Subject: New room delivery robot

Hello,

We place delivery robots in hotels on contract. We own them, run them and repair them ourselves. We now need a new hotel room delivery robot with two locked compartments, and a dock where it charges itself. We expect to take 3000 a year.

It carries 15 kg in all, and any of that may be in either compartment. One compartment must take a carton 280 mm wide, 360 mm deep and 270 mm high; the other the same carton 200 mm high. Half a litre of spilled drink must stay in the compartment.

Hotel lifts are small. The robot may be up to 480 mm wide, 550 mm deep and 1100 mm high, must turn round within a 700 mm circle, and may weigh 65 kg empty. It should reach 1.2 m/s, climb ramps of 1 in 12 and cross sills of 8 mm. Stairs and table edges are everywhere, and so are children. The emergency stop must follow IEC 60204-1 and halt the laden robot from full speed within 1 m on a level floor.

Guests stand close in narrow corridors. A door should open within 4 seconds and never press on a hand with more than 100 N. A locked door must resist a pull of 200 N, also with a flat battery, and our staff must still be able to get the goods out then.

A shift is 8 hours, with 4 hours for charging. The dock should take our standard mains leads with an IEC C13 connector. Our technicians work on site with hand tools, and a battery change should take them no more than 15 minutes.

We assume you have the usual shop for light machines and appliances: machining, sheet metal, welding, painting, assembly and electrical test, with suppliers for castings, forgings, plastics, rubber, profiles, springs, circuit boards and surface treatment.

Kind regards,
Head of Fleet Operations

# The design

I start with the load. I budget 56.5 kg for robot and dock, about 53 kg of it the robot. With 15 kg aboard that makes 68 kg, or 667 N. A ramp of 1 in 12 asks for 667 / 12 = 56 N, and rolling for perhaps 10 N more. I choose a top speed of 1.5 m/s to have something in hand; stopping from there within 1 m takes 68 × 1.5² / 2 = 77 N. So the question is less motor power than grip.

**Turning in a lift, and keeping grip**

Two driven wheels steer by their difference in speed. With their axle at mid-length, a body of 420 by 490 mm with 70 mm corners sweeps 2 × (√(140² + 175²) + 70) = 588 mm. With the axle 80 mm from the back it would sweep about 880 mm, so that layout is out. Four castors then have to steady the ends.

Six wheels fixed to one plate would leave the drive wheels hanging over any hollow. Separately sprung drive wheels would work, but their grip stays the same while the payload adds 28 % to the weight. I put each drive wheel and the rear castor behind it on a rocker, pivoted 100 mm behind the axle, so that the payload presses on both. The front castors stay fixed to the chassis; on rockers they would let the cabinet pitch under braking.

With the centre of gravity over the axle, each drive wheel gets 667 × 160 / 260 / 4 = 103 N. A spring pressing the rocker's front end down with 20 N raises this to about 120 N. The rockers swing 6° each way, which is 10 mm at the wheel.

Braking shifts load forward. With the centre of gravity 420 mm up, moments leave about 200 N on the two drive wheels, or 100 N of braking at a friction of 0.5. The stop takes 1.5² × 68 / (2 × 100) = 0.77 m.

The wheels are 140 mm across and driven directly by hub motors. The ramp needs 33 N × 0.07 m = 2.3 N m a wheel, against 5 N m rated and 12 N m peak, and 205 rpm gives 1.5 m/s. Geared motors inboard would stand where I want the battery, and would add gears to maintain. Each wheel runs on two 6002 bearings on a fixed 15 mm axle of C45. If one wheel carries half the laden weight, the axle sees 333 N × 45 mm / 259 mm³ = 58 MPa at its clamp. Even trebled by the notch at the flats' shoulder, that is about half of C45's yield point of 340 MPa.

**Two doors in one front**

A hinged door as wide as a 320 mm mouth swings that far towards the guest. A drawer puts 15 kg some 290 mm ahead of the front castors: 43 N m, half of the 83 N m that keeps the empty robot upright. Sliding doors stay within the outline. If both slid up, the upper one would need another 300 mm of height. So the upper door slides down 302 mm outside the lower one, and the lower slides up 290 mm behind the upper. The price is that only one compartment can be open at a time.

Each door hangs on two 2 mm aluminium blades that reach back through slots to ball carriages on 12 mm rails. A belt on one side alone would pull 182 mm off the middle of a 3 mm plastic leaf, so one worm gear motor turns a cross shaft with a T5 belt at each end. The current limit of 0.82 N m gives 0.82 / 0.0159 = 52 N. A leaf weighs about 15 N, so 37 N remain for friction on the way up, and a hand feels about 67 N on the way down. Should the limit fail, a clutch slips at 1.1 N m, or 1.1 / 0.0159 + 15 = 84 N; one of 1.3 N m would slip at 97 N, and if 10% too tight would pass 100 N. At 111 mm/s the longer travel takes 2.7 s.

A sprung 8 mm bolt in the left upright shoots through a hole in each door's left blade, and is drawn by a solenoid while the door runs. Release cords end behind the rear panel, which six screws hold.

A 33 mm kerb across each mouth keeps spills in and goods off the door. One of 8 mm would hold half a litre only at rest on a level floor; the higher one puts the upper compartment's floor 25 mm lower, at 618 mm. The open upper door's top edge, the lower door's top edge and the upper kerb all lie at 651 mm, as one sill.

**Weight low, covers light**

The base is steel: a 5 mm chassis plate, four turned posts and a 4 mm deck. Above it, four extruded aluminium uprights carry rails, shelves and top plate. At 3000 a year, laser-cut and bent sheet needs no press tools, and the extrusion gives the rail seats along its whole length. The covers, doors and liners are 3 mm ABS mouldings, since such curved shapes repay their moulds at this volume. Moulding asks for draft. The liners taper by 1 in 100 over 409 mm and end about 312 mm wide at the back. The kerbs are separate and bonded in, because in one piece they would hold the liner on its core. The hub shells and covers are die cast in aluminium, with their bearing and rotor seats turned.

The battery, 25.6 V and 20 Ah, lies between the wheels and slides out to the front.

**Seeing, stopping and wiring**

A lidar and a downward depth camera look out through a slit below the collar, and another sensor looks up for table edges. Four drop sensors sit 53 mm beyond the castors' contact. That suffices only at low speed, so travel astern is limited to 0.3 m/s, which takes 31 mm to stop. Until the rear castors have swung round, only 13 mm are left, so it must start off more slowly. The stop button on the front sits 150 mm above the floor, so one has to bend down to it; a second one stands on top, in reach from all sides. Each has two channels; either one brakes the wheels and cuts the door motors, and timers then drop the main contactor.

Door motors, locks and end sensors all sit on the frame, so no cable moves with a door. Each wheel motor's 7 mm lead leaves through a 9 mm bore in the axle. Each skirt has one keyed connector.

Assembly runs upward: wheel units and castors on the chassis, then trays and posts, deck with uprights, collar, door drives, shelves, liners, doors, and last the covers, battery and skirts. To change the battery, a technician takes out four skirt screws, loosens two under the chassis, unplugs the skirt and removes the gate's two screws.

**Check against the brief**

- Size: met, at 422 mm wide over fittings and screw heads, 490 mm deep and 1028 mm high over the top stop button, within 480 by 550 by 1100 mm. Turning circle: met, 588 of 700 mm. Mass: budgeted at 56.5 kg even with the dock, to be weighed; the limit of 65 kg leaves the robot 12 kg for the changes below.
- Cartons, 280 by 360 mm and 270 or 200 mm high: met. The clear openings are 304 and 210 mm high and 320 mm wide, with about 405 mm of depth behind the kerb.
- Payload: to be tested for sag, with all 15 kg on either shelf.
- Speed: met, 1.5 m/s against 1.2. Ramp: met on torque, 2.3 of 5 N m; grip to be tested.
- Sills: missed from a standstill. With the front castors against an 8 mm sill the robot needs about 205 N and has grip for some 120 N. With a run-up at 0.3 m/s its 3.1 J exceed the 1.9 J of lift; to be tested. Halted at a sill, it must back off for that run-up. This miss stays open: the wider base needs larger front castors and more load on the drive wheels, unless the buyer, yet to be asked, agrees to the run-up.
- Stop: 0.77 m calculated, which leaves 0.23 m, or 0.15 s, for the drive to respond; to be tested, as is conformity with IEC 60204-1. Down a ramp gravity takes 56 of the 100 N and from full speed the distance would grow to about 1.7 m, so the controller must hold the robot to 1.0 m/s there, for 68 × 1.0² / (2 × 44) = 0.77 m.
- Stairs and table edges: to be tested. The depth camera sees the floor up to 1.8 m ahead, against a stop of 0.77 m on the level.
- Doors: 2.7 of 4 s, met. Force of 67 N, or 84 N at the clutch and 91 N at one 10% too tight: to be tested.
- Locked pull: the bolt is rated at 900 N and stays shot without power; the plastic screw bosses are to be tested at 200 N. Access with a flat battery: to be tested; with the cord pulled, a push of up to about 84 N must slip the clutch to move the door.
- Spill: met by calculation for a steady tilt, also under full braking: with good grip the motors' rated torque gives 2 × 5 / 0.07 = 143 N, which in a nearly empty robot tilts the liquid by 143 / 520 + 0.01 = 0.29 to the floor. The 33 mm kerbs then hold back 3.3² × 31 / (2 × 0.29) = 582 cm³, where 8 mm would hold 34 cm³; down a ramp of 1 in 12 they hold back about 1.8 litres, against 0.1. The liquid's surge can nearly double the tilt, which leaves about 290 cm³: the kerbs must grow or the braking build up gently, to be tested.
- Shift: 512 Wh × 0.95 / 55 W = 8.8 h, with the average power to be tested. The coils of the wheel brakes I ask for below would use up that reserve at an average of 512 × 0.95 / 8 - 55 = 5.8 W. A pack of 25 Ah, or 640 Wh, is needed; it allows them 640 × 0.95 / 8 - 55 = 21 W when new, but 5.8 W at 80% of its capacity, which the coils must keep to. Charging: the computers, sensors, screen, speaker and fan draw up to 43 W, or 1.7 of the 8 A, so 20 Ah take 3.2 h and 25 Ah 4.0 h, plus the final taper. With 25 Ah the 4 hours are missed, unless the robot sleeps in the dock or gets a stronger charger. Docking: to be tested; the contacts may land 12 mm aside on their strips, but only 2 mm high or low. Mains lead: met. The C14 inlet sits in the housing's side, as the rear plate stands 36 mm from the wall, too close for a straight C13 connector and its cord.
- Battery change: to be timed. The two screws underneath have only 25 mm of floor clearance.

Two weak spots need a cure. There is no friction brake: without power the motors are shorted, and the laden robot still creeps down a ramp, at an estimated 0.1 m/s. Each drive wheel needs a spring-applied brake of well over 56 × 0.07 / 2 = 2 N m, with a hand release so that staff can still push a dead robot; its coil will cost running time. A backward push at the top starts to lift the empty robot's front castors at about 520 × 0.10 / 1.0 = 52 N, as the rockers' pivots lie only 100 mm behind the axle; a sideways push tips it at about 520 × 0.13 / 1.0 = 68 N. The base must spread towards 480 by 550 mm, wheels and pivots with it, and make room for the larger battery and for the brakes, as only 2 mm are free between wheel and rocker; how far, and with what ballast, is to be worked out for a child's pull. None of these changes, the brakes, the larger battery and the wider base, is in the model below yet, nor are the cures named above for sills, spills and charging, and I won't release the robot without all of them.

design.py (build123d, millimetres) builds the pieces and their assembly, and ends with product, the parts list, where each made piece names the folder of its shop programs. Its other words: bodies: what moves as one, the first standing still; joins: how the copies of a body hold; joints: a tree, each at 0 in the pose drawn; stops: copies that meet at the end of a range; couples: gears, screws, belts and cables; rolls: how it runs on the floor; springs: their two ends; cables: drawn only; order: each copy with the way it comes from, and how far; show: about six seconds of the product at work; along: threaded on before the wire is fixed; carries: the load of its use; yearly: how many are made in a year; spec: the ratings, loads, sizes and flows of such a product; drives: what moves each axis; tools: tool points with their payload. Part 1 of 5:

FILE: design.py
"""Hotel room delivery robot with two compartments, backed against its charging dock. The doors face -y; +x is its left."""
import functools
import math

from build123d import *


# ---------------------------------------------------------------- skin
WIDTH, DEPTH, HEIGHT, CORNER = 420, 490, 1000, 70
SIDE, END = WIDTH / 2, DEPTH / 2
CORNER_Y = END - CORNER
WALL, RIB, SEAM = 3, 1.6, 0.5
DRAFT = 1
SLOPE = math.tan(math.radians(DRAFT))
LOW_SLOPE = 0.01  # the least draft, on deep walls
BOTH = (1, -1)
FRONT, REAR = -1, 1

SKIRT_Z, SKIRT_SEAM_Y, SKIRT_EDGE = 25, 8, 7
SKIRT_TAPER = 2.6  # the flanks narrow away from the seam for draft
SLIT_Y, SLIT_Z = -130, 215
GROOVE_Y, GROOVE_Z, GROOVE_DEPTH = 50, 203, 18
SKIRT_SCREW_Z, SKIRT_SCREW_OFF, SKIRT_RECESS, SKIRT_SCOOP = (58, 205), 10, 1.2, 30
TYPE_PLATE, TYPE_PLATE_T = (159, 188, 35, 51), 0.5  # sunk in the front left corner
SKIRT_TAB_X, SKIRT_TAB_Y = 45, 226
LIGHT_Z0, LIGHT_Z1, LIGHT_X, LIGHT_Y, LIGHT_SLANT, LENS_SEAT, LENS_PLAY = 151, 176, 82, 178, 10, 2.4, 0.5
LIGHT_CORNERS = (5, 12)
LIGHT_BOARD_AT, LIGHT_BOARD, LIGHT_BOARD_HOLES, LIGHT_PLUG = (135, 222, 153), (80, 40), ((-30, -15), (30, -15)), (0, -12)
STOP_Z, DISH_D, DISH_DEPTH, PANEL_HOLE = 150, 55, 24, 16.2  # IEC 60947-5-1 hole for a 16 mm button
TOP_STOP, TOP_STOP_D = (85, 90, 1004), 36  # the second stop button's stand on the cap
SHIELD, SHIELD_DEPTH = ((48, 104), (76, 150), (87, 177), (87, 203)), 0.6
SONAR_D, SONAR_X, SONAR_Z = 14, 14, 192
REAR_SONAR_X, REAR_SONAR_Z = (63, 91), 218
GRILLE_Y, GRILLE_Z = -143, 110
CONTACT_Z, CONTACT_PITCH, CONTACT_WINDOW, CONTACT_SCREW_X = 117, 28, (42, 50), 31
STRIP, STRIP_SCREW_X, CONTACT_FLANGE = (32, 12, 3), 10, 2.5
SPACER_D, RING_T, RING_BARREL, WASHERS_T = 5, 0.8, (6.5, 12), 1.3  # the strips' terminals
CONNECTOR, CONNECTOR_X, CONNECTOR_Z, CONNECTOR_HOLES, PLUG_L = (14, 28, 14), 57, 165, 38, 16  # one in each skirt for all its leads

COLLAR_Z0, COLLAR_Z1, COLLAR_OPENING = 234, 264, (191, 228, 45)
DAM_T, DAM_H = 2, 6  # behind the surround's foot; it keeps what runs down the front out of the base
COLLAR_SCREWS, WELL_FLOOR = [(s * 110, y) for s in BOTH for y in (-198, 217)], 2
FITTING_Z, BUTTON_Y, KEY_Y, PORT_Y, KEY_HOLE = 249, -54, -21, 88, 12.2
DOOR_EDGE_Y, DOOR_GAP, DOOR_INSET = -165, 2, 16
UPPER_DOOR_Z = 568
SLOT_X0, SLOT_X1, SLOT_Z0, SLOT_Z1 = 186, 202, 312, 915
SHELL_Z = COLLAR_Z1 + 1.5
SHELL_LUG_X, SHELL_LUG_Y = 194, (-143, 110)
PANEL_X, RECESS_X, RECESS_Z, RECESS_DEPTH = 104, 98, (272, 920), 10
CAP_SIDE_Z, CAP_FRONT_Z, CAP_STEP_Y, RIM_Z = 934, 955, (-200, -223), 976
BAND_X = 130
CROWN = ((-END - 2, 0), (-105, 16), (20, HEIGHT - RIM_Z), (150, 14), (END + 2, 0))  # y, rise over the rim
SCREEN, SCREEN_LIT, SCREEN_Y, SCREEN_Z, SCREEN_TILT = (238, 142, 2), (222, 125), -42, 990, 7
SCREEN_CORNER, TAPE_W, TAPE_T = 4, 4.5, 1  # foam tape under its rim
MIC_Y, MIC_RING, MIC_Z, MIC_BOOT, MIC_SCREW_X = 85, 30, 985, 4, 18
ANTENNA_Z, ANTENNA_X = 946, (-112, 0, 112)
CAP_SCREW_X, CAP_SCREW_Y, CAP_INSERT = 85, 224, (5, 8)

# ---------------------------------------------------------------- compartments
BAY_W, BAY_DEPTH, BAY_CORNER = 320, 409, 14
KERB_H, KERB_T = 33, 4  # keeps goods off the door, and half a litre of a spill in the liner under full braking
UPPER_DOOR_TOP, UPPER_TRAVEL = CAP_FRONT_Z - DOOR_GAP, COLLAR_Z1 + DOOR_GAP - UPPER_DOOR_Z
LOWER_FLOOR, LOWER_HEIGHT = 312, KERB_H + 210
SILL_Z, SILL_RAMP = UPPER_DOOR_TOP + UPPER_TRAVEL, 30  # the open upper door's top, the lower door's top and the kerb lie level, as one sill
UPPER_FLOOR, UPPER_HEIGHT = SILL_Z - KERB_H, KERB_H + 307
MOUTH_Y, SPRUE_D = -211, 5
SURROUND_X, SURROUND_Y, SURROUND_R, BROW_Z = 183, -213, 38, UPPER_FLOOR + UPPER_HEIGHT + WALL + 1
SURROUND_Z, GATE_RELIEF = COLLAR_Z1 + DOOR_GAP, 10
SURROUND_SCREW_X, PANEL_SCREW_X, LINER_SCREW_X, LINER_SCREW_UP = 60, 50, 110, 22

# ---------------------------------------------------------------- base
CHASSIS_Z, CHASSIS_T, HEAVY_T, SHEET_T = 30, 5, 4, 2
CHASSIS_TOP = CHASSIS_Z + CHASSIS_T
TRACK, TYRE_D, TYRE_W = 340, 140, 45
AXLE_Z = TYRE_D / 2
CASTOR_X, CASTOR_Y, CASTOR_D, CASTOR_H, CASTOR_TRAIL, CASTOR_HOLES, CASTOR_PLATE = 130, 180, 65, 85, 20, 38, 3
CASTOR_TREAD, CASTOR_ROOM = (10, 22), {FRONT: 57, REAR: 60}
RISER_Y, NOSE_END_Y, CASTOR_PAD = CASTOR_Y - CASTOR_ROOM[FRONT] - HEAVY_T / 2, 231, (160, 181, 196, 210)
BRACKET_X, BRACKET_FOOT_Y, BRACKET_SCREW_X = (70, 172), -84, (82, 121, 160)  # the front castors stand on the chassis, so braking can't pitch the cabinet
BRIDGE_X, BRIDGE_FOOT_X, BRIDGE_FOOT_Y, BRIDGE_SCREW_X = 83, 68, 92, (-55, 0, 55)
BRIDGE_FOOT_TOP, BRIDGE_TOP = CHASSIS_TOP + HEAVY_T, CASTOR_H + HEAVY_T
POST_X, POST_Y, POST_D, POST_THREAD, POST_DRILL = {FRONT: 182, REAR: 176}, 103, 18, 15, 19
DECK_Z = COLLAR_Z0
DECK_TOP = DECK_Z + HEAVY_T
DECK_WINDOW, DECK_WINDOWS = (90, 110, 15), ((100, -55), (-100, -55), (-100, 130))
POST_L = DECK_Z - CHASSIS_TOP
# a rocker on each side shares its load, payload too, between drive wheel and rear castor; its low pivot takes little of the motor's thrust as lift
ARM_X, ARM_W, ARM_TAIL, ARM_SWING, ARM_EDGE_Z, ARM_PAD_Y, ARM_NOTCH = 111, 50, -58, 6, 66, 149, (10, 78)
PIVOT_Y, PIVOT_Z, PIVOT_D, PIVOT_LUG, BUSH_D, BUSH_FLANGE = 100, 54, 10, 12, 12, 1
FORK_W, FORK_L, FORK_HOLES = ARM_W + 2 * (BUSH_FLANGE + HEAVY_T) + 0.6, 36, (18, 20)
PIN_D, PIN_HEAD, PIN_GROOVE, PIN_L = PIVOT_D - 0.04, (14, 2), FORK_W + 0.4, FORK_W + 4
SPRING_Y, SPRING_D, SPRING_WIRE, SPRING_L, SPRING_FREE, SPRING_COILS = -40, 25, 2, 68, 86, 12  # 20 N, which moves load from the castor to the drive wheel
GUIDE_D, GUIDE_L, GUIDE_FLANGE, GUIDE_BORE = 17, 43, (28, 3.5), 8.5
AXLE_D, AXLE_FLATS, AXLE_BORE, AXLE_COLLAR, STATOR_SEAT = 15, 13, 9, 20, 18
AXLE_Z0, AXLE_FLAT_AT, AXLE_Z1, AXLE_BORE_END = -76, ARM_X - TRACK / 2, 22, -5  # along the axle, from the tyre's middle outward
AXLE_SHOULDERS, STATOR_SHOULDER, AXLE_BORE_POINT = (-15, 13), -1, 1.64
KEY, KEY_AT, KEY_DEPTH, LEAD_SLOT, LEAD_SLOT_AT = (10, 4), 6, 2.5, (12, 7), -8.5
MOTOR_LEAD_D = 7  # three phases of 1.5 mm2, and seven screened cores of 0.14
ARM_Z, SPRING_Z = CASTOR_H, CASTOR_H + HEAVY_T
CLAMP_GAP, CLAMP_SLOT, CLAMP_SCREWS, AXLE_PLATE_T = 0.1, 15.1, [(x, y) for x in (-5.5, 5.5) for y in (-15, 15)], 6
CLAMP = (28, 48, ARM_Z - AXLE_Z + AXLE_FLATS / 2 - CLAMP_GAP)
AXLE_FLAT_L = CLAMP[0] + 0.3  # clamp and plate lie between the flats' shoulders, which place the wheel both ways
HUB_R, HUB_BORE_R, HUB_FACE, HUB_WALL, HUB_SCREW_R, HUB_SCREWS = 58.5, 52, 26, 3, 55.2, 6
HUB_BEARING, SEAL, HUB_BOSS_R, COVER_END = (15, 32, 9), (15, 26, 7), 20, -32  # bearing 6002, DIN 3760 seal
HUB_THREAD, HUB_DRILL = 7, 9
ROTOR_L, STATOR_L, STATOR_R, SLOTS, MAGNETS = 28, 24, 45.5, 27, 30
HALL, HALL_SLOTS, COIL_END = (1.6, 4.2, 4), (4, 7, 10), 4  # in the mouths of every third slot, which is 120 electrical degrees apart
ENCODER_RING, RING_PLAY, RING_SHOULDER = (40, 50, 4), 0.14, 1.6
ENCODER_PEG, ENCODER_PEG_R, ENCODER_PEG_ANGLE = (2, 3), 28.5, 40
BATTERY_SCREW_Y, PAD, PAD_CORNER = 60, (100, 26, 6), 6
PAD_FITTED = 4  # the foam is squeezed by a third
BATTERY, BATTERY_Y, RUNNER_H = (130, 200, 128), -16, 4
BATTERY_Z = CHASSIS_TOP + SHEET_T + RUNNER_H
GATE_Y, BACKSTOP_Y = (BATTERY_Y + end * (BATTERY[1] / 2 + PAD_FITTED) for end in (FRONT, REAR))
GATE_Z, GATE_H, GATE_SCREW_X = 110, 30, 79
PACK_SOCKET, PACK_SOCKET_Z, PACK_SOCKET_HOLES = (70, 16, 20), 135, 84
TRAY_X, TRAY_Y, TRAY_Z, TRAY_HOLES = 168, 91, BATTERY_Z + BATTERY[2] + 1, (158, 166)
TRAY_TOP = TRAY_Z + SHEET_T
COMPUTER, COMPUTER_AT, COMPUTER_HOLES = (110, 115, 40), (-110, 0), (60, 127)
DRIVER, DRIVER_AT, DRIVER_HOLES = (97, 126, 32), (115, 0), (60, 138)
BOARD, BOARD_T, BOARD_HOLES, STANDOFF = (96, 76), 1.6, (88, 68), 8
SOCKETS = (  # the plugs on the power, controller and door boards
    {"supply": (-24, 29), "head": (0, 29), "fan": (14, 29), "computer": (-24, -29), "controller": (10, -29)},
    {"supply": (-28, 29), "computer": (-15, 29), "coil": (-4, 29), "doors": (10, 29), "rear lights": (21, 29), "dock": (33, 29), "rear sonar": (-41, 0),
     "right drop": (-32, -29), "front lights": (-20, -29), "stop": (-9, -29), "front sonar": (5, -29), "left drop": (19, -29), "wheels": (32, -29),
     "battery": (41, 14), "rear left drop": (41, 2), "rear right drop": (41, -10), "wheel stop": (41, -20), "door stop": (34, -20)},
    {"supply": (-28, 29), "bus": (10, 29), "upper motor": (-26, -29), "lower motor": (0, -29), "end 1": (41, 18), "end 2": (41, 6), "end 3": (41, -6), "end 4": (41, -18),
     "stop": (22, 29), "top stop": (34, 29), "upper lock": (18, -29), "lower lock": (29, -29)},
)
POWER_BOARD_AT, CONTROLLER_AT, DOOR_BOARD_AT = (5, 41), (5, -41), (70, 125)
LIDAR_Y, LIDAR_Z, LIDAR_HOLES, LIDAR_WINDOW_Z = -178, 186, (48, 48), (217, 229)
LIDAR_LEG_Y, LIDAR_FOOT = -122, (46, -105)
# the overhang sensor's field runs from 3.5 to 48.5 degrees up; the collar's edge lies at 53
OVERHANG, OVERHANG_Y, OVERHANG_HOLES, OVERHANG_NOSE, OVERHANG_FACE, OVERHANG_TILT = (14, 16, 30.5), -221, 8, 2, 6, 26
DROP, DROP_AT, DROP_HOLES, DROP_WINDOW = (18, 20, 14), (162, 213), 30, 14  # ahead of and outside each castor's contact
FAN_Y, FAN, FAN_HOLES, GUARD_T = 168, (60, 15), (50, 50), 1.5
CONTACTOR_AT, FUSE_AT, BRANCH_AT, SWITCHGEAR_HOLES = (62, 168), (-44, 168), (-70, 168), 58
RELAY, RELAY_AT, RELAY_HOLES = (30, 36, 36), (131, 165), 46
BRANCH, BRANCH_TABS, BRANCH_TAB_H = (24, 44, 16), (8, 32), 8
SPEAKER_X, SPEAKER_HOLES, SPEAKER_EAR_Y = 166, 14, -RISER_Y - HEAVY_T / 2
# the depth camera stands inside the collar, above the lidar's window, and looks from 7.5 to 52.5 degrees down through the slit, at the floor from 0.2 to 1.8 m ahead
DEPTH_CAMERA, DEPTH_CAMERA_FACE, DEPTH_CAMERA_TILT, DEPTH_CAMERA_HOLES, CAMERA_FOOT = (80, 20, 11), (0, -226, 236), 30, 45, (20, -190)
IMU_AT, IMU_HOLES = (-70, 40), 36
STRAP_X, STRAP_W, STRAP_SCREW_X = SIDE - WALL - 0.25, 52, 187
TRUNK_Y, GROMMET_D = 196, {"deck": 40, "upright": 10}

# ---------------------------------------------------------------- cabinet frame and door drives
WEB_X0, WEB_X1, UPRIGHT_Y, TOP_Z = 169, 174, (-160, 2), BROW_Z + WALL
UPRIGHT_L = TOP_Z - DECK_TOP
PORT_X, PORT_D, PORT_THREAD, FRONT_PORTS_Y = 175, 4.2, 14, (-70, -4)
REAR_UPRIGHT_Y, REAR_PORT_OFF = 165, 20
TOP_FACE = TOP_Z + SHEET_T
PROP_D, PROP_BORE, PROP_X, CAP_PROPS = 9.4, 6, PORT_X + 6 + SEAM, [(s * 138, y) for s in BOTH for y in (-110, 20, 150)]
SHELF_DROP, SHELF_REAR_Y, SHELF_SCREW_Y, FLANGE_HOLE = 6, 213, -131, 12
SHELF_Z = (LOWER_FLOOR - SHELF_DROP, UPPER_FLOOR - SHELF_DROP)
TOP_REAR_SCREW_Z = 900
HEAD_COMPUTER_AT, HEAD_COMPUTER_HOLES = (-76, 90), (110, 70)
RAIL_L, RAIL_Z, RAIL_PITCH, RAIL_H, CARRIAGE_H, CARRIAGE_L, CARRIAGE_HOLES = 575, 345, 25, 8, 13, 35, (15, 20)  # miniature rail, size 12
RAIL_SCREWED, RAIL_THREAD, CARRIAGE_THREAD = (2, 5, 9, 12, 16, 19), 10, 3.5
SHAFT_Z, SHAFT_D, SHAFT_L, SHAFT_FLAT, SHAFT_FLAT_L, SHAFT_PLAY = 283, 8, 392, 0.5, 10, 0.02
SHAFT_BEARING_D, SHAFT_CHAMFER, SEAT_CHAMFER = 16, 0.8, 0.3  # F688
BELT_X, BELT_W, BELT_PITCH, BELT_SPAN, PULLEY_TEETH = 182.5, 10, 5, 400, 20  # T5
PITCH_R = BELT_PITCH * PULLEY_TEETH / (2 * math.pi)
PULLEY_W, PULLEY_HUB, IDLER_SLOT = 13, 7, (12, 5.5)
IDLER_NUT, IDLER_NUT_FLANGE = (5, 8, 5), (11.8, 1, 0.8)  # DIN 6923 M5, whose flange bridges the slot
GEARBOX_W, GEARBOX_HOLES, MOTOR_HUB = 33, [(u, v) for u in (-35, 13) for v in (-15, 15)], 22
MOTOR_FEET = [(32, -16), (32, 13)]
SLEEVE_D, SLEEVE_BORE, CLUTCH_D, CLUTCH_HUB = 14, 9.5, 26, 58  # the cross shaft passes clear through the motor's sleeve
MAGNET_OFF, CLAMP_SCREW_OFF, CLAMP_SCREW_PITCH, CLAMP_BASE_X, CLAMP_T, CLAMP_L = 15, -11, 14, 190, 3.5, 25
DOOR_BOSS, DOOR_SCREW_X, DOOR_RUNNERS = 7, 124, range(-100, 101, 25)
LOCK, LOCK_GAP, LOCK_NUT, BOLT_D, BOLT_STROKE, BOLT_HOLE, KEEPER = (20, 30), 2, (24, 4), 8, 6, 10, (28, 11)  # a sprung bolt in the left upright shoots through each shut door's blade
UPPER = dict(inset=0, lip=10, top=UPPER_DOOR_TOP, sill_y=DOOR_INSET - END - DOOR_GAP,
             blade_x=198, blade_z=(620, 888), rail_y=-70, shaft_y=-30, carriages=(682, 860), clamp_z=640, buffers=(0, 21), travel=UPPER_TRAVEL, turn=180, lock=(WEB_X1, -102, 870))
LOWER = dict(inset=DOOR_INSET, lip=7, top=SILL_Z, sill_y=SURROUND_Y - DOOR_GAP,
             blade_x=188, blade_z=(331, 576), rail_y=-145, shaft_y=-105, carriages=(380, 545), clamp_z=345, buffers=(0, 20), travel=290, turn=0, lock=(WEB_X1 + 1, -143, 287))
DOORS = (UPPER, LOWER)

# ---------------------------------------------------------------- dock
DOCK_W, DOCK_H, DOCK_Y0, DOCK_Y1, DOCK_CORNER = 320, 325, 285, 400, 20
NOSE, NOSE_Y = (130, 80), 262
DOCK_PLATE_Y, DOCK_PLATE_T, DOCK_INSERT, EARTH_WASHER_T = 362, 2, (7, 10), 0.5
DOCK_SCREWS = [(s * 135, z) for s in BOTH for z in (30, 298)]
CHARGER, CHARGER_Z, CHARGER_HOLES, INLET_AT, EARTH_AT = (215, 115, 30), 215, (150, 50), (325, 70), (125, 70)  # the inlet's y and z in the housing's left side
BEACON_SUPPLY, BEACON_SUPPLY_AT, BEACON_SUPPLY_HOLES = (62.5, 51, 28), (-95, 123), [(-19.5, 0), (19.5, 0)]
DOCK_Z, DOCK_FOOT_X, DOCK_FEET = 5, 135, {FRONT: (302, 6), REAR: (392, 5)}  # y and height; the underside rises by its draft
DOCK_VENT_X, DOCK_NOTCH = (18, 102), 22
KEYHOLE_X, KEYHOLE_Z, DOCK_EAR_W = 141, 240, 40  # for two 4 mm wall screws

CLEAR = {3: 3.4, 4: 4.5, 5: 5.5, 6: 6.6, 8: 9}  # ISO 273 medium
CLINCH_HOLE = {3: 4.2, 4: 5.4}
PRESS, STATOR_PRESS, BUSH_PRESS = 0.01, 0.03, 0.05  # interference of the door shafts' bearings (N7), stators and plastic bushes
HUB_PRESS, JOURNAL_PLAY = 0.02, 0.01  # the wheel bearings' turning outer rings are tight (mid N7, with retaining compound against the motor's heat); their standing inner rings slide (g6)
PILOT, BOSS_D = 2.3, 6.4  # for 2.9 tapping screws
UP, DOWN, AHEAD, BACK = (0, 0, 1), (0, 0, -1), (0, -1, 0), (0, 1, 0)
ON_BASE = (Align.CENTER, Align.CENTER, Align.MIN)
HANGING = (Align.CENTER, Align.CENTER, Align.MAX)
CUT = Mode.SUBTRACT


# ---------------------------------------------------------------- places
def seat(point, out, x_dir=None):
    """A place on a face, with z pointing out of it."""
    return Plane(origin=point, x_dir=x_dir, z_dir=out).location


def grid(pitches, centre=(0, 0)):
    """The four corners of a hole pattern."""
    return [(centre[0] + i * pitches[0] / 2, centre[1] + j * pitches[1] / 2) for i in BOTH for j in BOTH]


def pair(pitch, centre=(0, 0)):
    """Two holes, one behind the other."""
    return [(centre[0], centre[1] + j * pitch / 2) for j in BOTH]


def level(points, z, out=UP):
    return [seat((x, y, z), out) for x, y in points]


def lifted(places, by):
    return [place * Pos(0, 0, by) for place in places]


def behind(places, by):
    """The same holes, seen from the far face of the work."""
    return [place * Pos(0, 0, -by) * Rot(180, 0, 0) for place in places]


def flank(s, x, y, z):
    """A place that looks out of the left (1) or right (-1) side, with its x upward."""
    return seat((s * x, y, z), (s, 0, 0), UP)


def rail_hole(k):
    return RAIL_Z + (k + 0.5) * RAIL_PITCH


def rail_seat(door):
    return door["blade_x"] - CARRIAGE_H


def belt_y(door):
    return door["shaft_y"] - PITCH_R


def door_screw_z(door):
    z0, z1 = door["blade_z"]
    return z0 + 20, (z0 + z1) / 2, z1 - 20


def door_boss_y(door):
    return -END + door["inset"] + WALL + DOOR_BOSS


def fitting(y):
    """A place on the collar's right flank, which leans by its draft."""
    return seat((-SIDE + (FITTING_Z - COLLAR_Z0) * SLOPE, y, FITTING_Z), (-1, 0, SLOPE), BACK)


HUBS = [flank(s, TRACK / 2, 0, AXLE_Z) for s in BOTH]
ARMS = [Pos(s * ARM_X, 0, 0) for s in BOTH]
CASTORS = grid((2 * CASTOR_X, 2 * CASTOR_Y))
CASTOR_SCREWS = level([hole for castor in CASTORS for hole in grid((CASTOR_HOLES, CASTOR_HOLES), castor)], BRIDGE_TOP)
DROPS = [Pos(x, y, BRIDGE_TOP) * Rot(0, 0, math.copysign(45, x * y)) for x, y in grid([2 * size for size in DROP_AT])]
GATE_SCREWS = [seat((s * GATE_SCREW_X, GATE_Y - HEAVY_T, GATE_Z), AHEAD) for s in BOTH]
CAMERA_AT = Pos(DEPTH_CAMERA_FACE) * Rot(DEPTH_CAMERA_TILT, 0, 0)
CAMERA_THREADS = [seat((s * DEPTH_CAMERA_HOLES / 2, DEPTH_CAMERA[1], 0), BACK) for s in BOTH]
PACK_SOCKET_AT = seat((0, BACKSTOP_Y, PACK_SOCKET_Z), AHEAD, (1, 0, 0))
PACK_SOCKET_THREADS = level([(s * PACK_SOCKET_HOLES / 2, 0) for s in BOTH], -SHEET_T)
CLUTCH_SCREWS = [Pos(-x, 0, d / 2 - SHAFT_FLAT + 6) for x, d in ((MOTOR_HUB, SLEEVE_D), (CLUTCH_HUB, SHAFT_D))]
POSTS = [(s * POST_X[end], end * POST_Y) for s in BOTH for end in (REAR, FRONT)]
MODULE_HOLES = grid(COMPUTER_HOLES, COMPUTER_AT) + grid(DRIVER_HOLES, DRIVER_AT)
PORTS = [(s * PORT_X, y) for s in BOTH for y in (*FRONT_PORTS_Y, REAR_UPRIGHT_Y - REAR_PORT_OFF, REAR_UPRIGHT_Y + REAR_PORT_OFF)]
SHELL_LUGS = [(s * SHELL_LUG_X, y) for s in BOTH for y in SHELL_LUG_Y]
GUIDES = [(door, s) for door in DOORS for s in BOTH]
MOTORS = [Pos(0, door["shaft_y"], SHAFT_Z) * Rot(0, 0, door["turn"]) for door in DOORS]
SCREEN_AT = Pos(0, SCREEN_Y, SCREEN_Z) * Rot(SCREEN_TILT, 0, 0)
STOP_AT = seat((0, -END + DISH_DEPTH, STOP_Z), AHEAD, (1, 0, 0))
TOP_STOP_AT = Pos(*TOP_STOP)
CONTACT_AT = seat((0, END - WALL, CONTACT_Z), BACK, (-1, 0, 0))
TERMINALS = [CONTACT_AT * seat((x, y, -WALL), DOWN, (-1, 0, 0)) for x, y in pair(CONTACT_PITCH, (STRIP_SCREW_X, 0))]
CONNECTORS = [seat((end * CONNECTOR_X, end * (END - WALL - DOOR_BOSS), CONNECTOR_Z), (0, -end, 0), (end, 0, 0)) for end in (FRONT, REAR)]
LIGHT_BOARDS = [seat((s * LIGHT_BOARD_AT[0], end * LIGHT_BOARD_AT[1], LIGHT_BOARD_AT[2]), (0, end, 0), (-end, 0, 0)) for end in (FRONT, REAR) for s in BOTH]
BOARDS = [Pos(*POWER_BOARD_AT, TRAY_Z + STANDOFF), Pos(*CONTROLLER_AT, TRAY_Z + STANDOFF), Pos(*DOOR_BOARD_AT, DECK_Z + STANDOFF)]
DOCK_PLATE_AT = seat((0, DOCK_PLATE_Y + DOCK_PLATE_T, 0), AHEAD, (1, 0, 0))
DOCK_INLET_AT = seat((DOCK_W / 2 - (DOCK_Y1 + 5 - INLET_AT[0]) * LOW_SLOPE, *INLET_AT), (1, -LOW_SLOPE, 0), UP)  # the side leans by its draft
SHELF_SCREWS = [flank(s, WEB_X1, y, z + FLANGE_HOLE) for z in SHELF_Z for s in BOTH for y in (SHELF_SCREW_Y, REAR_UPRIGHT_Y)]
SURROUND_SCREWS = [seat((s * SURROUND_SCREW_X, SURROUND_Y, z - SHEET_T - FLANGE_HOLE), AHEAD) for z in SHELF_Z for s in BOTH]
SURROUND_SCREWS += level([(s * SURROUND_SCREW_X, -CAP_SCREW_Y) for s in BOTH], BROW_Z, DOWN)
PANEL_SCREWS = [seat((s * PANEL_SCREW_X, SHELF_REAR_Y + WALL, z), BACK) for z in (*[z + FLANGE_HOLE for z in SHELF_Z], TOP_REAR_SCREW_Z) for s in BOTH]
LOWER_CLAMP_SCREWS = [flank(s, CLAMP_BASE_X + CLAMP_T, belt_y(LOWER) + CLAMP_SCREW_OFF, LOWER["clamp_z"] + j * CLAMP_SCREW_PITCH / 2) for s in BOTH for j in BOTH]
BOARD_SCREWS = [board * Pos(x, y, BOARD_T) for board in BOARDS for x, y in grid(BOARD_HOLES)] + level(grid(HEAD_COMPUTER_HOLES, HEAD_COMPUTER_AT), TOP_Z + STANDOFF + BOARD_T)
IN_PLACE = [Location()]

AT = {  # where the copies of each piece stand; a piece that isn't listed is drawn in place, once
    "Bridge screw": level([(x, POST_Y) for x in BRIDGE_SCREW_X], BRIDGE_FOOT_TOP),
    "Castor bracket screw": level([(s * x, -POST_Y) for s in BOTH for x in BRACKET_SCREW_X], BRIDGE_FOOT_TOP),
    **dict.fromkeys(("Castor plate", "Castor fork", "Castor wheel"), [Pos(x, y, CASTOR_H) for x, y in CASTORS]),
    "Castor screw": CASTOR_SCREWS,
    "Castor nut": behind(CASTOR_SCREWS, HEAVY_T + CASTOR_PLATE),
    "Pivot cheek": [arm * Pos(0, PIVOT_Y) * Rot(0, 0, turn) for arm in ARMS for turn in (0, 180)],
    "Pivot cheek screw": [arm * place for arm in ARMS for place in level(grid(FORK_HOLES, (0, PIVOT_Y)), CHASSIS_Z, DOWN)],
    "Pivot bush": [arm * flank(s, ARM_W / 2, PIVOT_Y, PIVOT_Z) for arm in ARMS for s in BOTH],
    "Pivot pin": [flank(s, ARM_X + FORK_W / 2, PIVOT_Y, PIVOT_Z) for s in BOTH],
    "Pivot clip": [flank(s, ARM_X + FORK_W / 2 - PIN_GROOVE - 1, PIVOT_Y, PIVOT_Z) for s in BOTH],
    "Suspension spring": [arm * Pos(0, SPRING_Y, SPRING_Z) for arm in ARMS],
    "Spring guide": [arm * Pos(0, SPRING_Y, SPRING_Z + SPRING_L) for arm in ARMS],
    "Preload screw": [arm * Pos(0, SPRING_Y, SPRING_Z + SPRING_L + GUIDE_FLANGE[1]) for arm in ARMS],
    "Preload nut": [arm * Pos(0, SPRING_Y, CHASSIS_TOP) for arm in ARMS],
    "Bump stop": [arm * Pos(0, SPRING_Y, SPRING_Z + SPRING_L - GUIDE_L) for arm in ARMS],
    "Droop stop": [arm * Pos(0, SPRING_Y, CHASSIS_TOP + 6.8) for arm in ARMS],
    "Axle clamp": [arm * Pos(0, 0, ARM_Z - CLAMP[2]) * Rot(180, 0, 0) for arm in ARMS],
    "Axle plate": [arm * Pos(0, 0, AXLE_Z - AXLE_FLATS / 2 - AXLE_PLATE_T) for arm in ARMS],
    "Axle clamp screw": [arm * place for arm in ARMS for place in level(CLAMP_SCREWS, SPRING_Z)],
    **dict.fromkeys(("Wheel axle", "Stator key", "Hub motor stator", "Hub motor winding", "Hub motor Hall board", "Wheel encoder board", "Wheel encoder ring", "Hub motor rotor", "Hub shell", "Hub cover", "Tyre"), HUBS),
    **dict.fromkeys(("Hub bearing inner", "Hub bearing outer"), [hub * Pos(0, 0, z) for hub in HUBS for z in (AXLE_SHOULDERS[0] - HUB_BEARING[2], AXLE_SHOULDERS[1])]),
    "Hub seal": lifted(HUBS, COVER_END),
    "Axle grommet": behind(HUBS, -AXLE_Z0),
    "Hub screw": [hub * Rot(0, 0, 360 / HUB_SCREWS * k) * seat((HUB_SCREW_R, 0, -TYRE_W / 2 - HUB_WALL), DOWN) for hub in HUBS for k in range(HUB_SCREWS)],
    "Battery tray screw": level(pair(2 * BATTERY_SCREW_Y), CHASSIS_TOP + SHEET_T),
    "Battery pad": [seat((0, y, GATE_Z), out, (1, 0, 0)) for y, out in ((BACKSTOP_Y, AHEAD), (GATE_Y, BACK))],
    "Battery": [Pos(0, BATTERY_Y, BATTERY_Z)],
    "Battery socket": [PACK_SOCKET_AT],
    "Battery socket screw": [PACK_SOCKET_AT * place for place in lifted(PACK_SOCKET_THREADS, SHEET_T)],
    "Gate screw": GATE_SCREWS,
    "Gate nut": behind(GATE_SCREWS, HEAVY_T + SHEET_T),
    "Tray screw": level(grid(TRAY_HOLES), TRAY_TOP),
    "Tray nut": level(grid(TRAY_HOLES), TRAY_Z - SHEET_T, DOWN),
    "Navigation computer": [Pos(*COMPUTER_AT, TRAY_TOP)],
    "Wheel driver": [Pos(*DRIVER_AT, TRAY_TOP)],
    "Module screw": level(MODULE_HOLES, TRAY_TOP + 3),
    "Module nut": level(MODULE_HOLES, TRAY_Z, DOWN),
    "Power board": BOARDS[:1], "Controller board": BOARDS[1:2], "Door board": BOARDS[2:],
    "Board screw": BOARD_SCREWS,
    "Board standoff": lifted(BOARD_SCREWS, -BOARD_T - STANDOFF),
    "Lidar bracket screw": level([(s * LIDAR_FOOT[0], LIDAR_FOOT[1]) for s in BOTH], DECK_Z - HEAVY_T, DOWN),
    "Lidar": [Pos(0, LIDAR_Y, LIDAR_Z)],
    "Lidar screw": level(grid(LIDAR_HOLES, (0, LIDAR_Y)), LIDAR_Z - HEAVY_T, DOWN),
    "Overhang sensor": [Pos(0, OVERHANG_Y, LIDAR_Z)],
    "Overhang sensor screw": level(pair(OVERHANG_HOLES, (0, OVERHANG_Y)), LIDAR_Z - HEAVY_T, DOWN),
    "Drop sensor": DROPS,
    "Drop sensor screw": [sensor * place for sensor in DROPS for place in level(pair(DROP_HOLES), 3)],
    "Fan": [Pos(0, FAN_Y, BRIDGE_TOP)],
    "Finger guard": [Pos(0, FAN_Y, BRIDGE_TOP + FAN[1])],
    "Fan screw": level(grid(FAN_HOLES, (0, FAN_Y)), BRIDGE_TOP + FAN[1] + GUARD_T),
    "Contactor": [Pos(*CONTACTOR_AT, BRIDGE_TOP)],
    "Main fuse": [Pos(*FUSE_AT, BRIDGE_TOP)],
    "Branch fuses": [Pos(*BRANCH_AT, BRIDGE_TOP)],
    "Brake relay": [seat((*RELAY_AT, DECK_Z), DOWN, (1, 0, 0))],
    "Brake relay screw": level(pair(RELAY_HOLES, RELAY_AT), DECK_Z - 3, DOWN),
    "Switchgear screw": level([hole for at in (CONTACTOR_AT, FUSE_AT, BRANCH_AT) for hole in pair(SWITCHGEAR_HOLES, at)], BRIDGE_TOP + 3),
    "Speaker": [Pos(SPEAKER_X, GRILLE_Y, GRILLE_Z)],
    "Speaker screw": [seat((x, SPEAKER_EAR_Y - 3, z), AHEAD) for x, z in pair(SPEAKER_HOLES, (SPEAKER_X, GRILLE_Z))],
    "Post": [Pos(x, y, CHASSIS_TOP) for x, y in POSTS],
    "Post screw": level(POSTS, CHASSIS_Z, DOWN),
    "Deck screw": level(POSTS, DECK_TOP),
    "Skirt strap": [Pos(0, SKIRT_SEAM_Y, 0) * Rot(0, 0, turn) for turn in (0, 180)],
    "Strap screw": level(grid((2 * STRAP_SCREW_X, 24), (0, SKIRT_SEAM_Y)), DECK_Z - HEAVY_T, DOWN),
    "Depth camera": [CAMERA_AT],
    "Depth camera screw": [CAMERA_AT * place for place in lifted(CAMERA_THREADS, SHEET_T)],
    "Camera bracket screw": level([(s * CAMERA_FOOT[0], CAMERA_FOOT[1]) for s in BOTH], DECK_TOP + SHEET_T),
    "Inertial sensor": [Pos(*IMU_AT, DECK_TOP)],
    "Inertial sensor screw": level(pair(IMU_HOLES, IMU_AT), DECK_TOP + 3),
    "Deck grommet": level([(0, TRUNK_Y)], DECK_TOP),
    "Upright grommet": [flank(-1, WEB_X1, y, FITTING_Z) for y in (BUTTON_Y, KEY_Y)],
    "Rear upright": [Pos(s * PORT_X, REAR_UPRIGHT_Y, DECK_TOP) * Rot(0, 0, 90 - 90 * s) for s in BOTH],
    "Upright screw": level(PORTS, DECK_Z, DOWN),
    "Top plate screw": level(PORTS, TOP_FACE),
    "Shelf": [Pos(0, 0, z) for z in SHELF_Z],
    "Lower liner": [Pos(0, 0, LOWER_FLOOR)], "Upper liner": [Pos(0, 0, UPPER_FLOOR)],
    "Kerb": [Pos(0, 0, z) for z in (LOWER_FLOOR, UPPER_FLOOR)],
    "Shelf screw": SHELF_SCREWS,
    "Shelf nut": behind(SHELF_SCREWS, WEB_X1 - WEB_X0 + SHEET_T),
    "Surround screw": SURROUND_SCREWS,
    "Surround nut": behind(SURROUND_SCREWS, WALL + SHEET_T),
    "Rear panel screw": PANEL_SCREWS,
    "Rear panel nut": behind(PANEL_SCREWS, WALL + SHEET_T),
    "Shell screw": level(SHELL_LUGS, TOP_FACE + WALL),
    "Shell nut": level(SHELL_LUGS, TOP_Z, DOWN),
    "Liner pad": [seat((s * 70, -10, z), DOWN) for z in SHELF_Z for s in BOTH],
    "Liner screw": [seat((x, SHELF_REAR_Y, z + LINER_SCREW_UP), BACK) for z in (LOWER_FLOOR, UPPER_FLOOR) for x in (-LINER_SCREW_X, -LINER_SCREW_X / 4, LINER_SCREW_X / 4, LINER_SCREW_X)],
    "Door rail": [flank(s, rail_seat(door), door["rail_y"], RAIL_Z + RAIL_L / 2) for door, s in GUIDES],
    "Door carriage": [flank(s, rail_seat(door), door["rail_y"], z) for door, s in GUIDES for z in door["carriages"]],
    "Rail screw": [flank(s, rail_seat(door) + 3.5, door["rail_y"], rail_hole(k)) for door, s in GUIDES for k in RAIL_SCREWED],
    "End buffer": [flank(s, rail_seat(door) + RAIL_H, door["rail_y"], rail_hole(k)) for door, s in GUIDES for k in door["buffers"]],
    "Carriage screw": [flank(s, door["blade_x"] + SHEET_T, door["rail_y"] + v, z + u) for door, s in GUIDES for z in door["carriages"] for u, v in grid(CARRIAGE_HOLES)],
    **dict.fromkeys(("Door motor", "Door motor output", "Door clutch", "Motor bracket"), MOTORS),
    "Door motor screw": [motor * flank(1, GEARBOX_W / 2 + SHEET_T, y, z) for motor in MOTORS for y, z in GEARBOX_HOLES],
    "Motor bracket screw": [motor * place for motor in MOTORS for place in level(MOTOR_FEET, DECK_TOP + SHEET_T - SHAFT_Z)],
    "Cross shaft": MOTORS,
    "Output set screw": [motor * place for motor in MOTORS for place in CLUTCH_SCREWS],
    **dict.fromkeys(("Shaft bearing inner", "Shaft bearing outer"), [flank(s, WEB_X1, door["shaft_y"], SHAFT_Z) for door, s in GUIDES]),
    "Drive pulley": [flank(s, BELT_X, door["shaft_y"], SHAFT_Z) for door, s in GUIDES],
    "Pulley set screw": [Pos(s * (BELT_X + (PULLEY_W + PULLEY_HUB) / 2), door["shaft_y"], SHAFT_Z + SHAFT_D / 2 - SHAFT_FLAT + 6) for door, s in GUIDES],
    "Door belt": [flank(s, BELT_X, door["shaft_y"], SHAFT_Z) for door, s in GUIDES],
    **dict.fromkeys(("Idler pulley", "Idler sleeve"), [flank(s, BELT_X, door["shaft_y"], SHAFT_Z + BELT_SPAN) for door, s in GUIDES]),
    "Idler screw": [flank(s, BELT_X + PULLEY_W / 2 + 0.5, door["shaft_y"], SHAFT_Z + BELT_SPAN) for door, s in GUIDES],
    "Idler nut": behind([flank(s, WEB_X0, door["shaft_y"], SHAFT_Z + BELT_SPAN) for door, s in GUIDES], 0),
    "Upper belt clamp": [Pos(0, belt_y(UPPER), UPPER["clamp_z"]) * Rot(0, turn, 0) for turn in (0, 180)],
    "Lower belt clamp": [Pos(0, belt_y(LOWER), LOWER["clamp_z"]) * Rot(0, turn, 0) for turn in (0, 180)],
    "Upper clamp screw": [flank(s, UPPER["blade_x"] + SHEET_T, belt_y(UPPER) + CLAMP_SCREW_OFF, UPPER["clamp_z"] + j * CLAMP_SCREW_PITCH / 2) for s in BOTH for j in BOTH],
    "Lower clamp screw": LOWER_CLAMP_SCREWS,
    "Lower clamp nut": behind(LOWER_CLAMP_SCREWS, CLAMP_T + SHEET_T),
    "Door magnet": [flank(1, CLAMP_BASE_X, belt_y(door) + MAGNET_OFF, door["clamp_z"]) for door in DOORS],
    "End sensor": [flank(1, WEB_X0, belt_y(door) + MAGNET_OFF, door["clamp_z"] + way) for door in DOORS for way in (0, door["travel"])],
    **dict.fromkeys(("Door lock", "Door lock bolt"), [flank(1, door["blade_x"] - LOCK_GAP, *door["lock"][1:]) for door in DOORS]),
    "Door lock nut": [flank(1, *door["lock"]) for door in DOORS],
    "Door screw": [seat((s * DOOR_SCREW_X, door_boss_y(door) + SHEET_T, z), BACK) for door, s in GUIDES for z in door_screw_z(door)],
    "Collar screw": level(COLLAR_SCREWS, DECK_TOP + WELL_FLOOR),
    "Power button": [fitting(BUTTON_Y)], "Key switch": [fitting(KEY_Y)], "Service port": [fitting(PORT_Y)],
    "Panel nut": behind([fitting(BUTTON_Y), fitting(PORT_Y), STOP_AT, TOP_STOP_AT], WALL),
    "Key switch nut": behind([fitting(KEY_Y)], WALL),
    **dict.fromkeys(("Emergency stop button", "Emergency stop head"), [STOP_AT, TOP_STOP_AT]),
    "Front sonar": [seat((s * SONAR_X, -END + WALL, SONAR_Z), BACK) for s in BOTH],
    "Rear sonar": [seat((s * x, END - GROOVE_DEPTH - WALL, REAR_SONAR_Z), AHEAD) for s in BOTH for x in REAR_SONAR_X],
    **dict.fromkeys(("Left light lens", "Right light lens"), [Location(), Rot(0, 0, 180)]),
    "Light board": LIGHT_BOARDS,
    "Light board screw": [board * place for board in LIGHT_BOARDS for place in level(LIGHT_BOARD_HOLES, 0, DOWN)],
    "Contact block": [CONTACT_AT],
    "Contact block screw": [CONTACT_AT * seat((s * CONTACT_SCREW_X, 0, -DOOR_BOSS - CONTACT_FLANGE), DOWN) for s in BOTH],
    "Charging strip": [CONTACT_AT * Pos(x, y) for x, y in pair(CONTACT_PITCH)],
    "Charging strip screw": [CONTACT_AT * place for place in level(pair(CONTACT_PITCH, (-STRIP_SCREW_X, 0)), -WALL, DOWN)],
    **dict.fromkeys(("Terminal spacer", "Ring terminal"), TERMINALS),  # the spacer passes through the block, so that no plastic lies in the joint
    "Terminal screw": lifted(TERMINALS, RING_T + WASHERS_T),
    **dict.fromkeys(("Skirt socket", "Skirt plug"), CONNECTORS),
    "Skirt socket screw": [connector * place for connector in CONNECTORS for place in level(pair(CONNECTOR_HOLES), CONTACT_FLANGE)],
    "Docking receiver": behind([CONTACT_AT], WALL),
    "Skirt screw": [flank(s, SIDE - SKIRT_RECESS, SKIRT_SEAM_Y + end * SKIRT_SCREW_OFF, z) for end in (FRONT, REAR) for s in BOTH for z in SKIRT_SCREW_Z],
    "Skirt tab screw": level(grid((2 * SKIRT_TAB_X, 2 * SKIRT_TAB_Y)), CHASSIS_Z - WALL, DOWN),
    "Touchscreen": [SCREEN_AT],
    "Screen tape": lifted([SCREEN_AT], -SCREEN[2] - TAPE_T),
    "Screen computer": [Pos(*HEAD_COMPUTER_AT, TOP_Z + STANDOFF)],
    "Microphone array": [Pos(0, MIC_Y, MIC_Z)],
    "Microphone screw": level([(s * MIC_SCREW_X, MIC_Y) for s in BOTH], MIC_Z - BOARD_T, DOWN),
    "Antenna": [seat((x, END - WALL - (ANTENNA_Z - CAP_SIDE_Z) * SLOPE, ANTENNA_Z), (0, -1, -SLOPE), (1, 0, 0)) for x in ANTENNA_X],
    "Cap screw": [seat((s * CAP_SCREW_X, y, z), DOWN) for y, z in ((-CAP_SCREW_Y, BROW_Z), (CAP_SCREW_Y, TOP_Z)) for s in BOTH],
    "Cap insert": level([(s * CAP_SCREW_X, end * CAP_SCREW_Y) for end in (FRONT, REAR) for s in BOTH], TOP_FACE, DOWN),
    "Dock plate": [DOCK_PLATE_AT],
    "Dock screw": [DOCK_PLATE_AT * place for place in level(DOCK_SCREWS, 0, DOWN)],
    "Dock insert": [DOCK_PLATE_AT * place for place in level(DOCK_SCREWS, DOCK_PLATE_T, DOWN)],
    "Dock charger": [DOCK_PLATE_AT * Pos(0, CHARGER_Z, DOCK_PLATE_T)],
    "Dock charger screw": [DOCK_PLATE_AT * place for place in level(grid(CHARGER_HOLES, (0, CHARGER_Z)), 0, DOWN)],
    **dict.fromkeys(("Dock inlet", "Dock cord"), [DOCK_INLET_AT]),
    "Dock beacon supply": [DOCK_PLATE_AT * Pos(*BEACON_SUPPLY_AT, DOCK_PLATE_T)],
    "Dock supply screw": [DOCK_PLATE_AT * Pos(*BEACON_SUPPLY_AT) * place for place in level(BEACON_SUPPLY_HOLES, 0, DOWN)],
    "Dock front foot": [Pos(s * DOCK_FOOT_X, *DOCK_FEET[FRONT]) for s in BOTH],
    "Dock rear foot": [Pos(s * DOCK_FOOT_X, *DOCK_FEET[REAR]) for s in BOTH],
    "Dock earth screw": [DOCK_PLATE_AT * seat((*EARTH_AT, 0), DOWN)],
    "Dock earth washer": [DOCK_PLATE_AT * Pos(*EARTH_AT, DOCK_PLATE_T)],
    "Dock earth nut": [DOCK_PLATE_AT * Pos(*EARTH_AT, DOCK_PLATE_T + EARTH_WASHER_T)],
    "Dock contact": [seat((0, NOSE_Y, z), AHEAD) for _, z in pair(CONTACT_PITCH, (0, CONTACT_Z))],
    "Dock contact nut": [seat((0, NOSE_Y + WALL, z), BACK) for _, z in pair(CONTACT_PITCH, (0, CONTACT_Z))],
    "Dock beacon": [seat((0, NOSE_Y + WALL, CONTACT_Z), BACK)],
}


# ---------------------------------------------------------------- features
def outline(corners, plane=Plane.XY):
    """A sketch through corners (u, v), or (u, v, radius) where one is rounded."""
    area = sum(a[0] * b[1] - b[0] * a[1] for a, b in zip(corners, [*corners[1:], corners[0]]))
    with BuildSketch(plane) as sketch:
        Polygon(*[c[:2] for c in (corners if area > 0 else corners[::-1])], align=None)
        for u, v, radius in [c for c in corners if len(c) > 2 and c[2] > 0]:
            fillet(sketch.vertices().sort_by_distance((u, v, 0))[0], radius)
    return sketch.sketch


def symmetric(corners):
    """The corners of a right half, and then those of its mirror image."""
    return [*corners, *[(-c[0], *c[1:]) for c in corners[::-1]]]


def oblong(u0, u1, v0, v1, radius=0):
    return [(u0, v0, radius), (u1, v0, radius), (u1, v1, radius), (u0, v1, radius)]


def at_x(x):
    return Plane.YZ.offset(x)


def at_y(y):
    return Plane.XZ.offset(-y)


def at_z(z):
    return Plane.XY.offset(z)


def block(xs, ys, zs, mode=Mode.ADD):
    with Locations((sum(xs) / 2, sum(ys) / 2, sum(zs) / 2)):
        Box(abs(xs[1] - xs[0]), abs(ys[1] - ys[0]), abs(zs[1] - zs[0]), mode=mode)


def disc(d, z0, z1, mode=Mode.ADD):
    with Locations((0, 0, (z0 + z1) / 2)):
        Cylinder(d / 2, abs(z1 - z0), mode=mode)


def turned(corners, mode=Mode.ADD):
    """A body of revolution about z, from corners (radius, z)."""
    revolve(outline(corners, Plane.XZ), Axis.Z, mode=mode)


def drill(places, d, depth, above=0):
    with Locations(*lifted(places, above)):
        Cylinder(d / 2, depth + above, align=HANGING, mode=CUT)


def taper(places, d, depth, grow, mode=Mode.ADD):
    """A drafted round, d across at each place, whose radius grows by so much a mm of depth."""
    with Locations(*places):
        Cone(d / 2 + grow * depth, d / 2, depth, align=HANGING, mode=mode)

def bosses(places, length, within, d=BOSS_D, grow=LOW_SLOPE):
    """Bosses, or their bores, from their seats back into the wall of a moulding."""
    with BuildPart() as posts:
        taper(places, d, length, grow)
        add(within, mode=Mode.INTERSECT)
    return posts.part


def drafted_ledge(corners, z, y, root):
    """A level ledge on a piece that is drawn along y: a wall thick over z at y, and thicker toward its root, in front or at the rear."""
    section = [(y + root * run, z + WALL / 2 + j * (WALL / 2 + run * LOW_SLOPE)) for run, j in ((-50, -1), (50, -1), (50, 1), (-50, 1))]
    with BuildPart() as ledge:
        extrude(outline(corners, at_z(z - 1)), WALL + 2)
        extrude(outline(section, Plane.YZ), WIDTH, both=True, mode=Mode.INTERSECT)
    return ledge.part


def folded(points, t, plane):
    """The section of sheet t thick along a middle line, bent to an inner radius of t."""
    with BuildSketch(plane) as section:
        with BuildLine():
            FilletPolyline(*points, radius=1.5 * t)
        trace(line_width=t)
    return section.sketch


def flange(root, out, rise, width, height, t=SHEET_T):
    """A flange bent square from the middle of a sheet's edge, to a height over the sheet's middle."""
    plane = Plane(origin=root, x_dir=out, z_dir=Vector(out).cross(Vector(rise)))
    extrude(folded([(-t, 0), (1.5 * t, 0), (1.5 * t, height)], t, plane), width / 2, both=True)


def plan(inset, z):
    return outline(oblong(inset - SIDE, SIDE - inset, inset - END, END - inset, CORNER - inset), at_z(z))


def near(places, end):
    """Those places that lie in the front or the rear half."""
    return [place for place in places if (place.position.Y - SKIRT_SEAM_Y) * end > 0]


def left(places):
    return [place for place in places if place.position.X > 0]


def mirrored(part):
    with BuildPart() as other:
        add(part)
        mirror(about=Plane.YZ, mode=Mode.REPLACE)
    return other.part


# ---------------------------------------------------------------- skirts and lights
def skirt_plan(end, inset, z):
    """Half of the base in plan. It narrows away from the seam, and runs a little past it."""
    past = 10
    lean = SKIRT_TAPER / (END - end * SKIRT_SEAM_Y)
    return outline(symmetric([(SIDE - inset + past * lean, SKIRT_SEAM_Y - end * past), (SIDE - inset - SKIRT_TAPER + inset * lean, end * (END - inset), CORNER - inset)]), at_z(z))


@functools.cache
def skirt_body(end, inset):
    """The solid of a skirt, so far under its skin, running past its upper and lower edges."""
    step_y, step_z = (SLIT_Y, SLIT_Z) if end == FRONT else (GROOVE_Y, GROOVE_Z)
    with BuildPart() as waist:
        extrude(skirt_plan(end, inset, step_z - 20), 120)
        block((-WIDTH, WIDTH), (step_y - end * inset, end * DEPTH), (0, HEIGHT), CUT)
    with BuildPart() as body:
        extrude(skirt_plan(end, inset, SKIRT_Z - 60), 300)
        split(bisect_by=Plane(origin=(0, step_y, step_z - inset), z_dir=(0, end * SLOPE, 1)), keep=Keep.BOTTOM)
        ledge = body.faces().sort_by(Axis.Z)[-1]
        fillet(ledge.edges().sort_by(Axis.Y, reverse=end == FRONT)[1:], SKIRT_EDGE - inset)
        add(waist.part)
        if end == REAR:
            extrude(skirt_plan(end, GROOVE_DEPTH + inset, step_z - 20), 120)
        else:  # the stop button's dish
            taper(behind([STOP_AT], inset), DISH_D - 8 + 2 * inset, DISH_DEPTH + 6, 4 / DISH_DEPTH, CUT)
    return body.part


def light_end(grow):
    """The slanted end of a front light, on the flank."""
    return Plane(origin=(0, grow - LIGHT_Y, LIGHT_Z1), z_dir=(0, 1, -0.6))


def light_window(grow):
    """What is cut from the front left corner for its light, grown all round."""
    z0, z1 = LIGHT_Z0 - grow, LIGHT_Z1 + grow
    with BuildPart() as window:
        loft([outline([(LIGHT_X - grow - d, z0 - d, LIGHT_CORNERS[0] + grow + d), (SIDE + 9, z0 - d), (SIDE + 9, z1 + d), (LIGHT_X + LIGHT_SLANT - grow - d, z1 + d, LIGHT_CORNERS[1] + grow + d)], at_y(y))
              for y, d in ((grow - LIGHT_Y + 2, 0), (-END - 2, 0.7))])
        split(bisect_by=light_end(grow), keep=Keep.BOTTOM)
    return window.part


def corner_layer(outer, inner, grow):
    """A layer under the skin, as large as the light's window and so much more."""
    with BuildPart() as layer:
        extrude(skirt_plan(FRONT, outer, LIGHT_Z0 - 20), 70)
        extrude(skirt_plan(FRONT, inner, LIGHT_Z0 - 20), 70, mode=CUT)
        add(light_window(grow), mode=Mode.INTERSECT)
    return layer.part


@functools.cache
def lens_ledge():
    with BuildPart() as ledge:
        add(corner_layer(LENS_SEAT, LENS_SEAT + 1.8, 2))
        add(light_window(-3), mode=CUT)
        split(bisect_by=Plane(origin=(SIDE - 14, -END, 0), z_dir=(1, SLOPE, 0)), keep=Keep.BOTTOM)
    return ledge.part


def grille():
    """The speaker's holes in the left flank."""
    rings = [(0, 1), (6, 6), (12, 12)]
    return [flank(1, SIDE, GRILLE_Y, GRILLE_Z) * Rot(0, 0, 360 * k / count) * Pos(radius, 0) for radius, count in rings for k in range(count)]


def skirt_recesses(end, s):
    """The sunk seats of the seam's screws on one side, and the way out from them."""
    with BuildPart() as seats:
        for z in SKIRT_SCREW_Z:
            with BuildSketch(Plane(flank(s, SIDE - SKIRT_RECESS, SKIRT_SEAM_Y, z))):
                SlotCenterToCenter(2 * SKIRT_SCREW_OFF + 2, 11, rotation=90)
                if end == FRONT:  # runs out forward in a point
                    add(outline([(-5, s * (SKIRT_SCREW_OFF + 3)), (5, s * (SKIRT_SCREW_OFF + 3)), (0, s * SKIRT_SCOOP, 1.5)]))
            extrude(amount=60)
    return seats.part
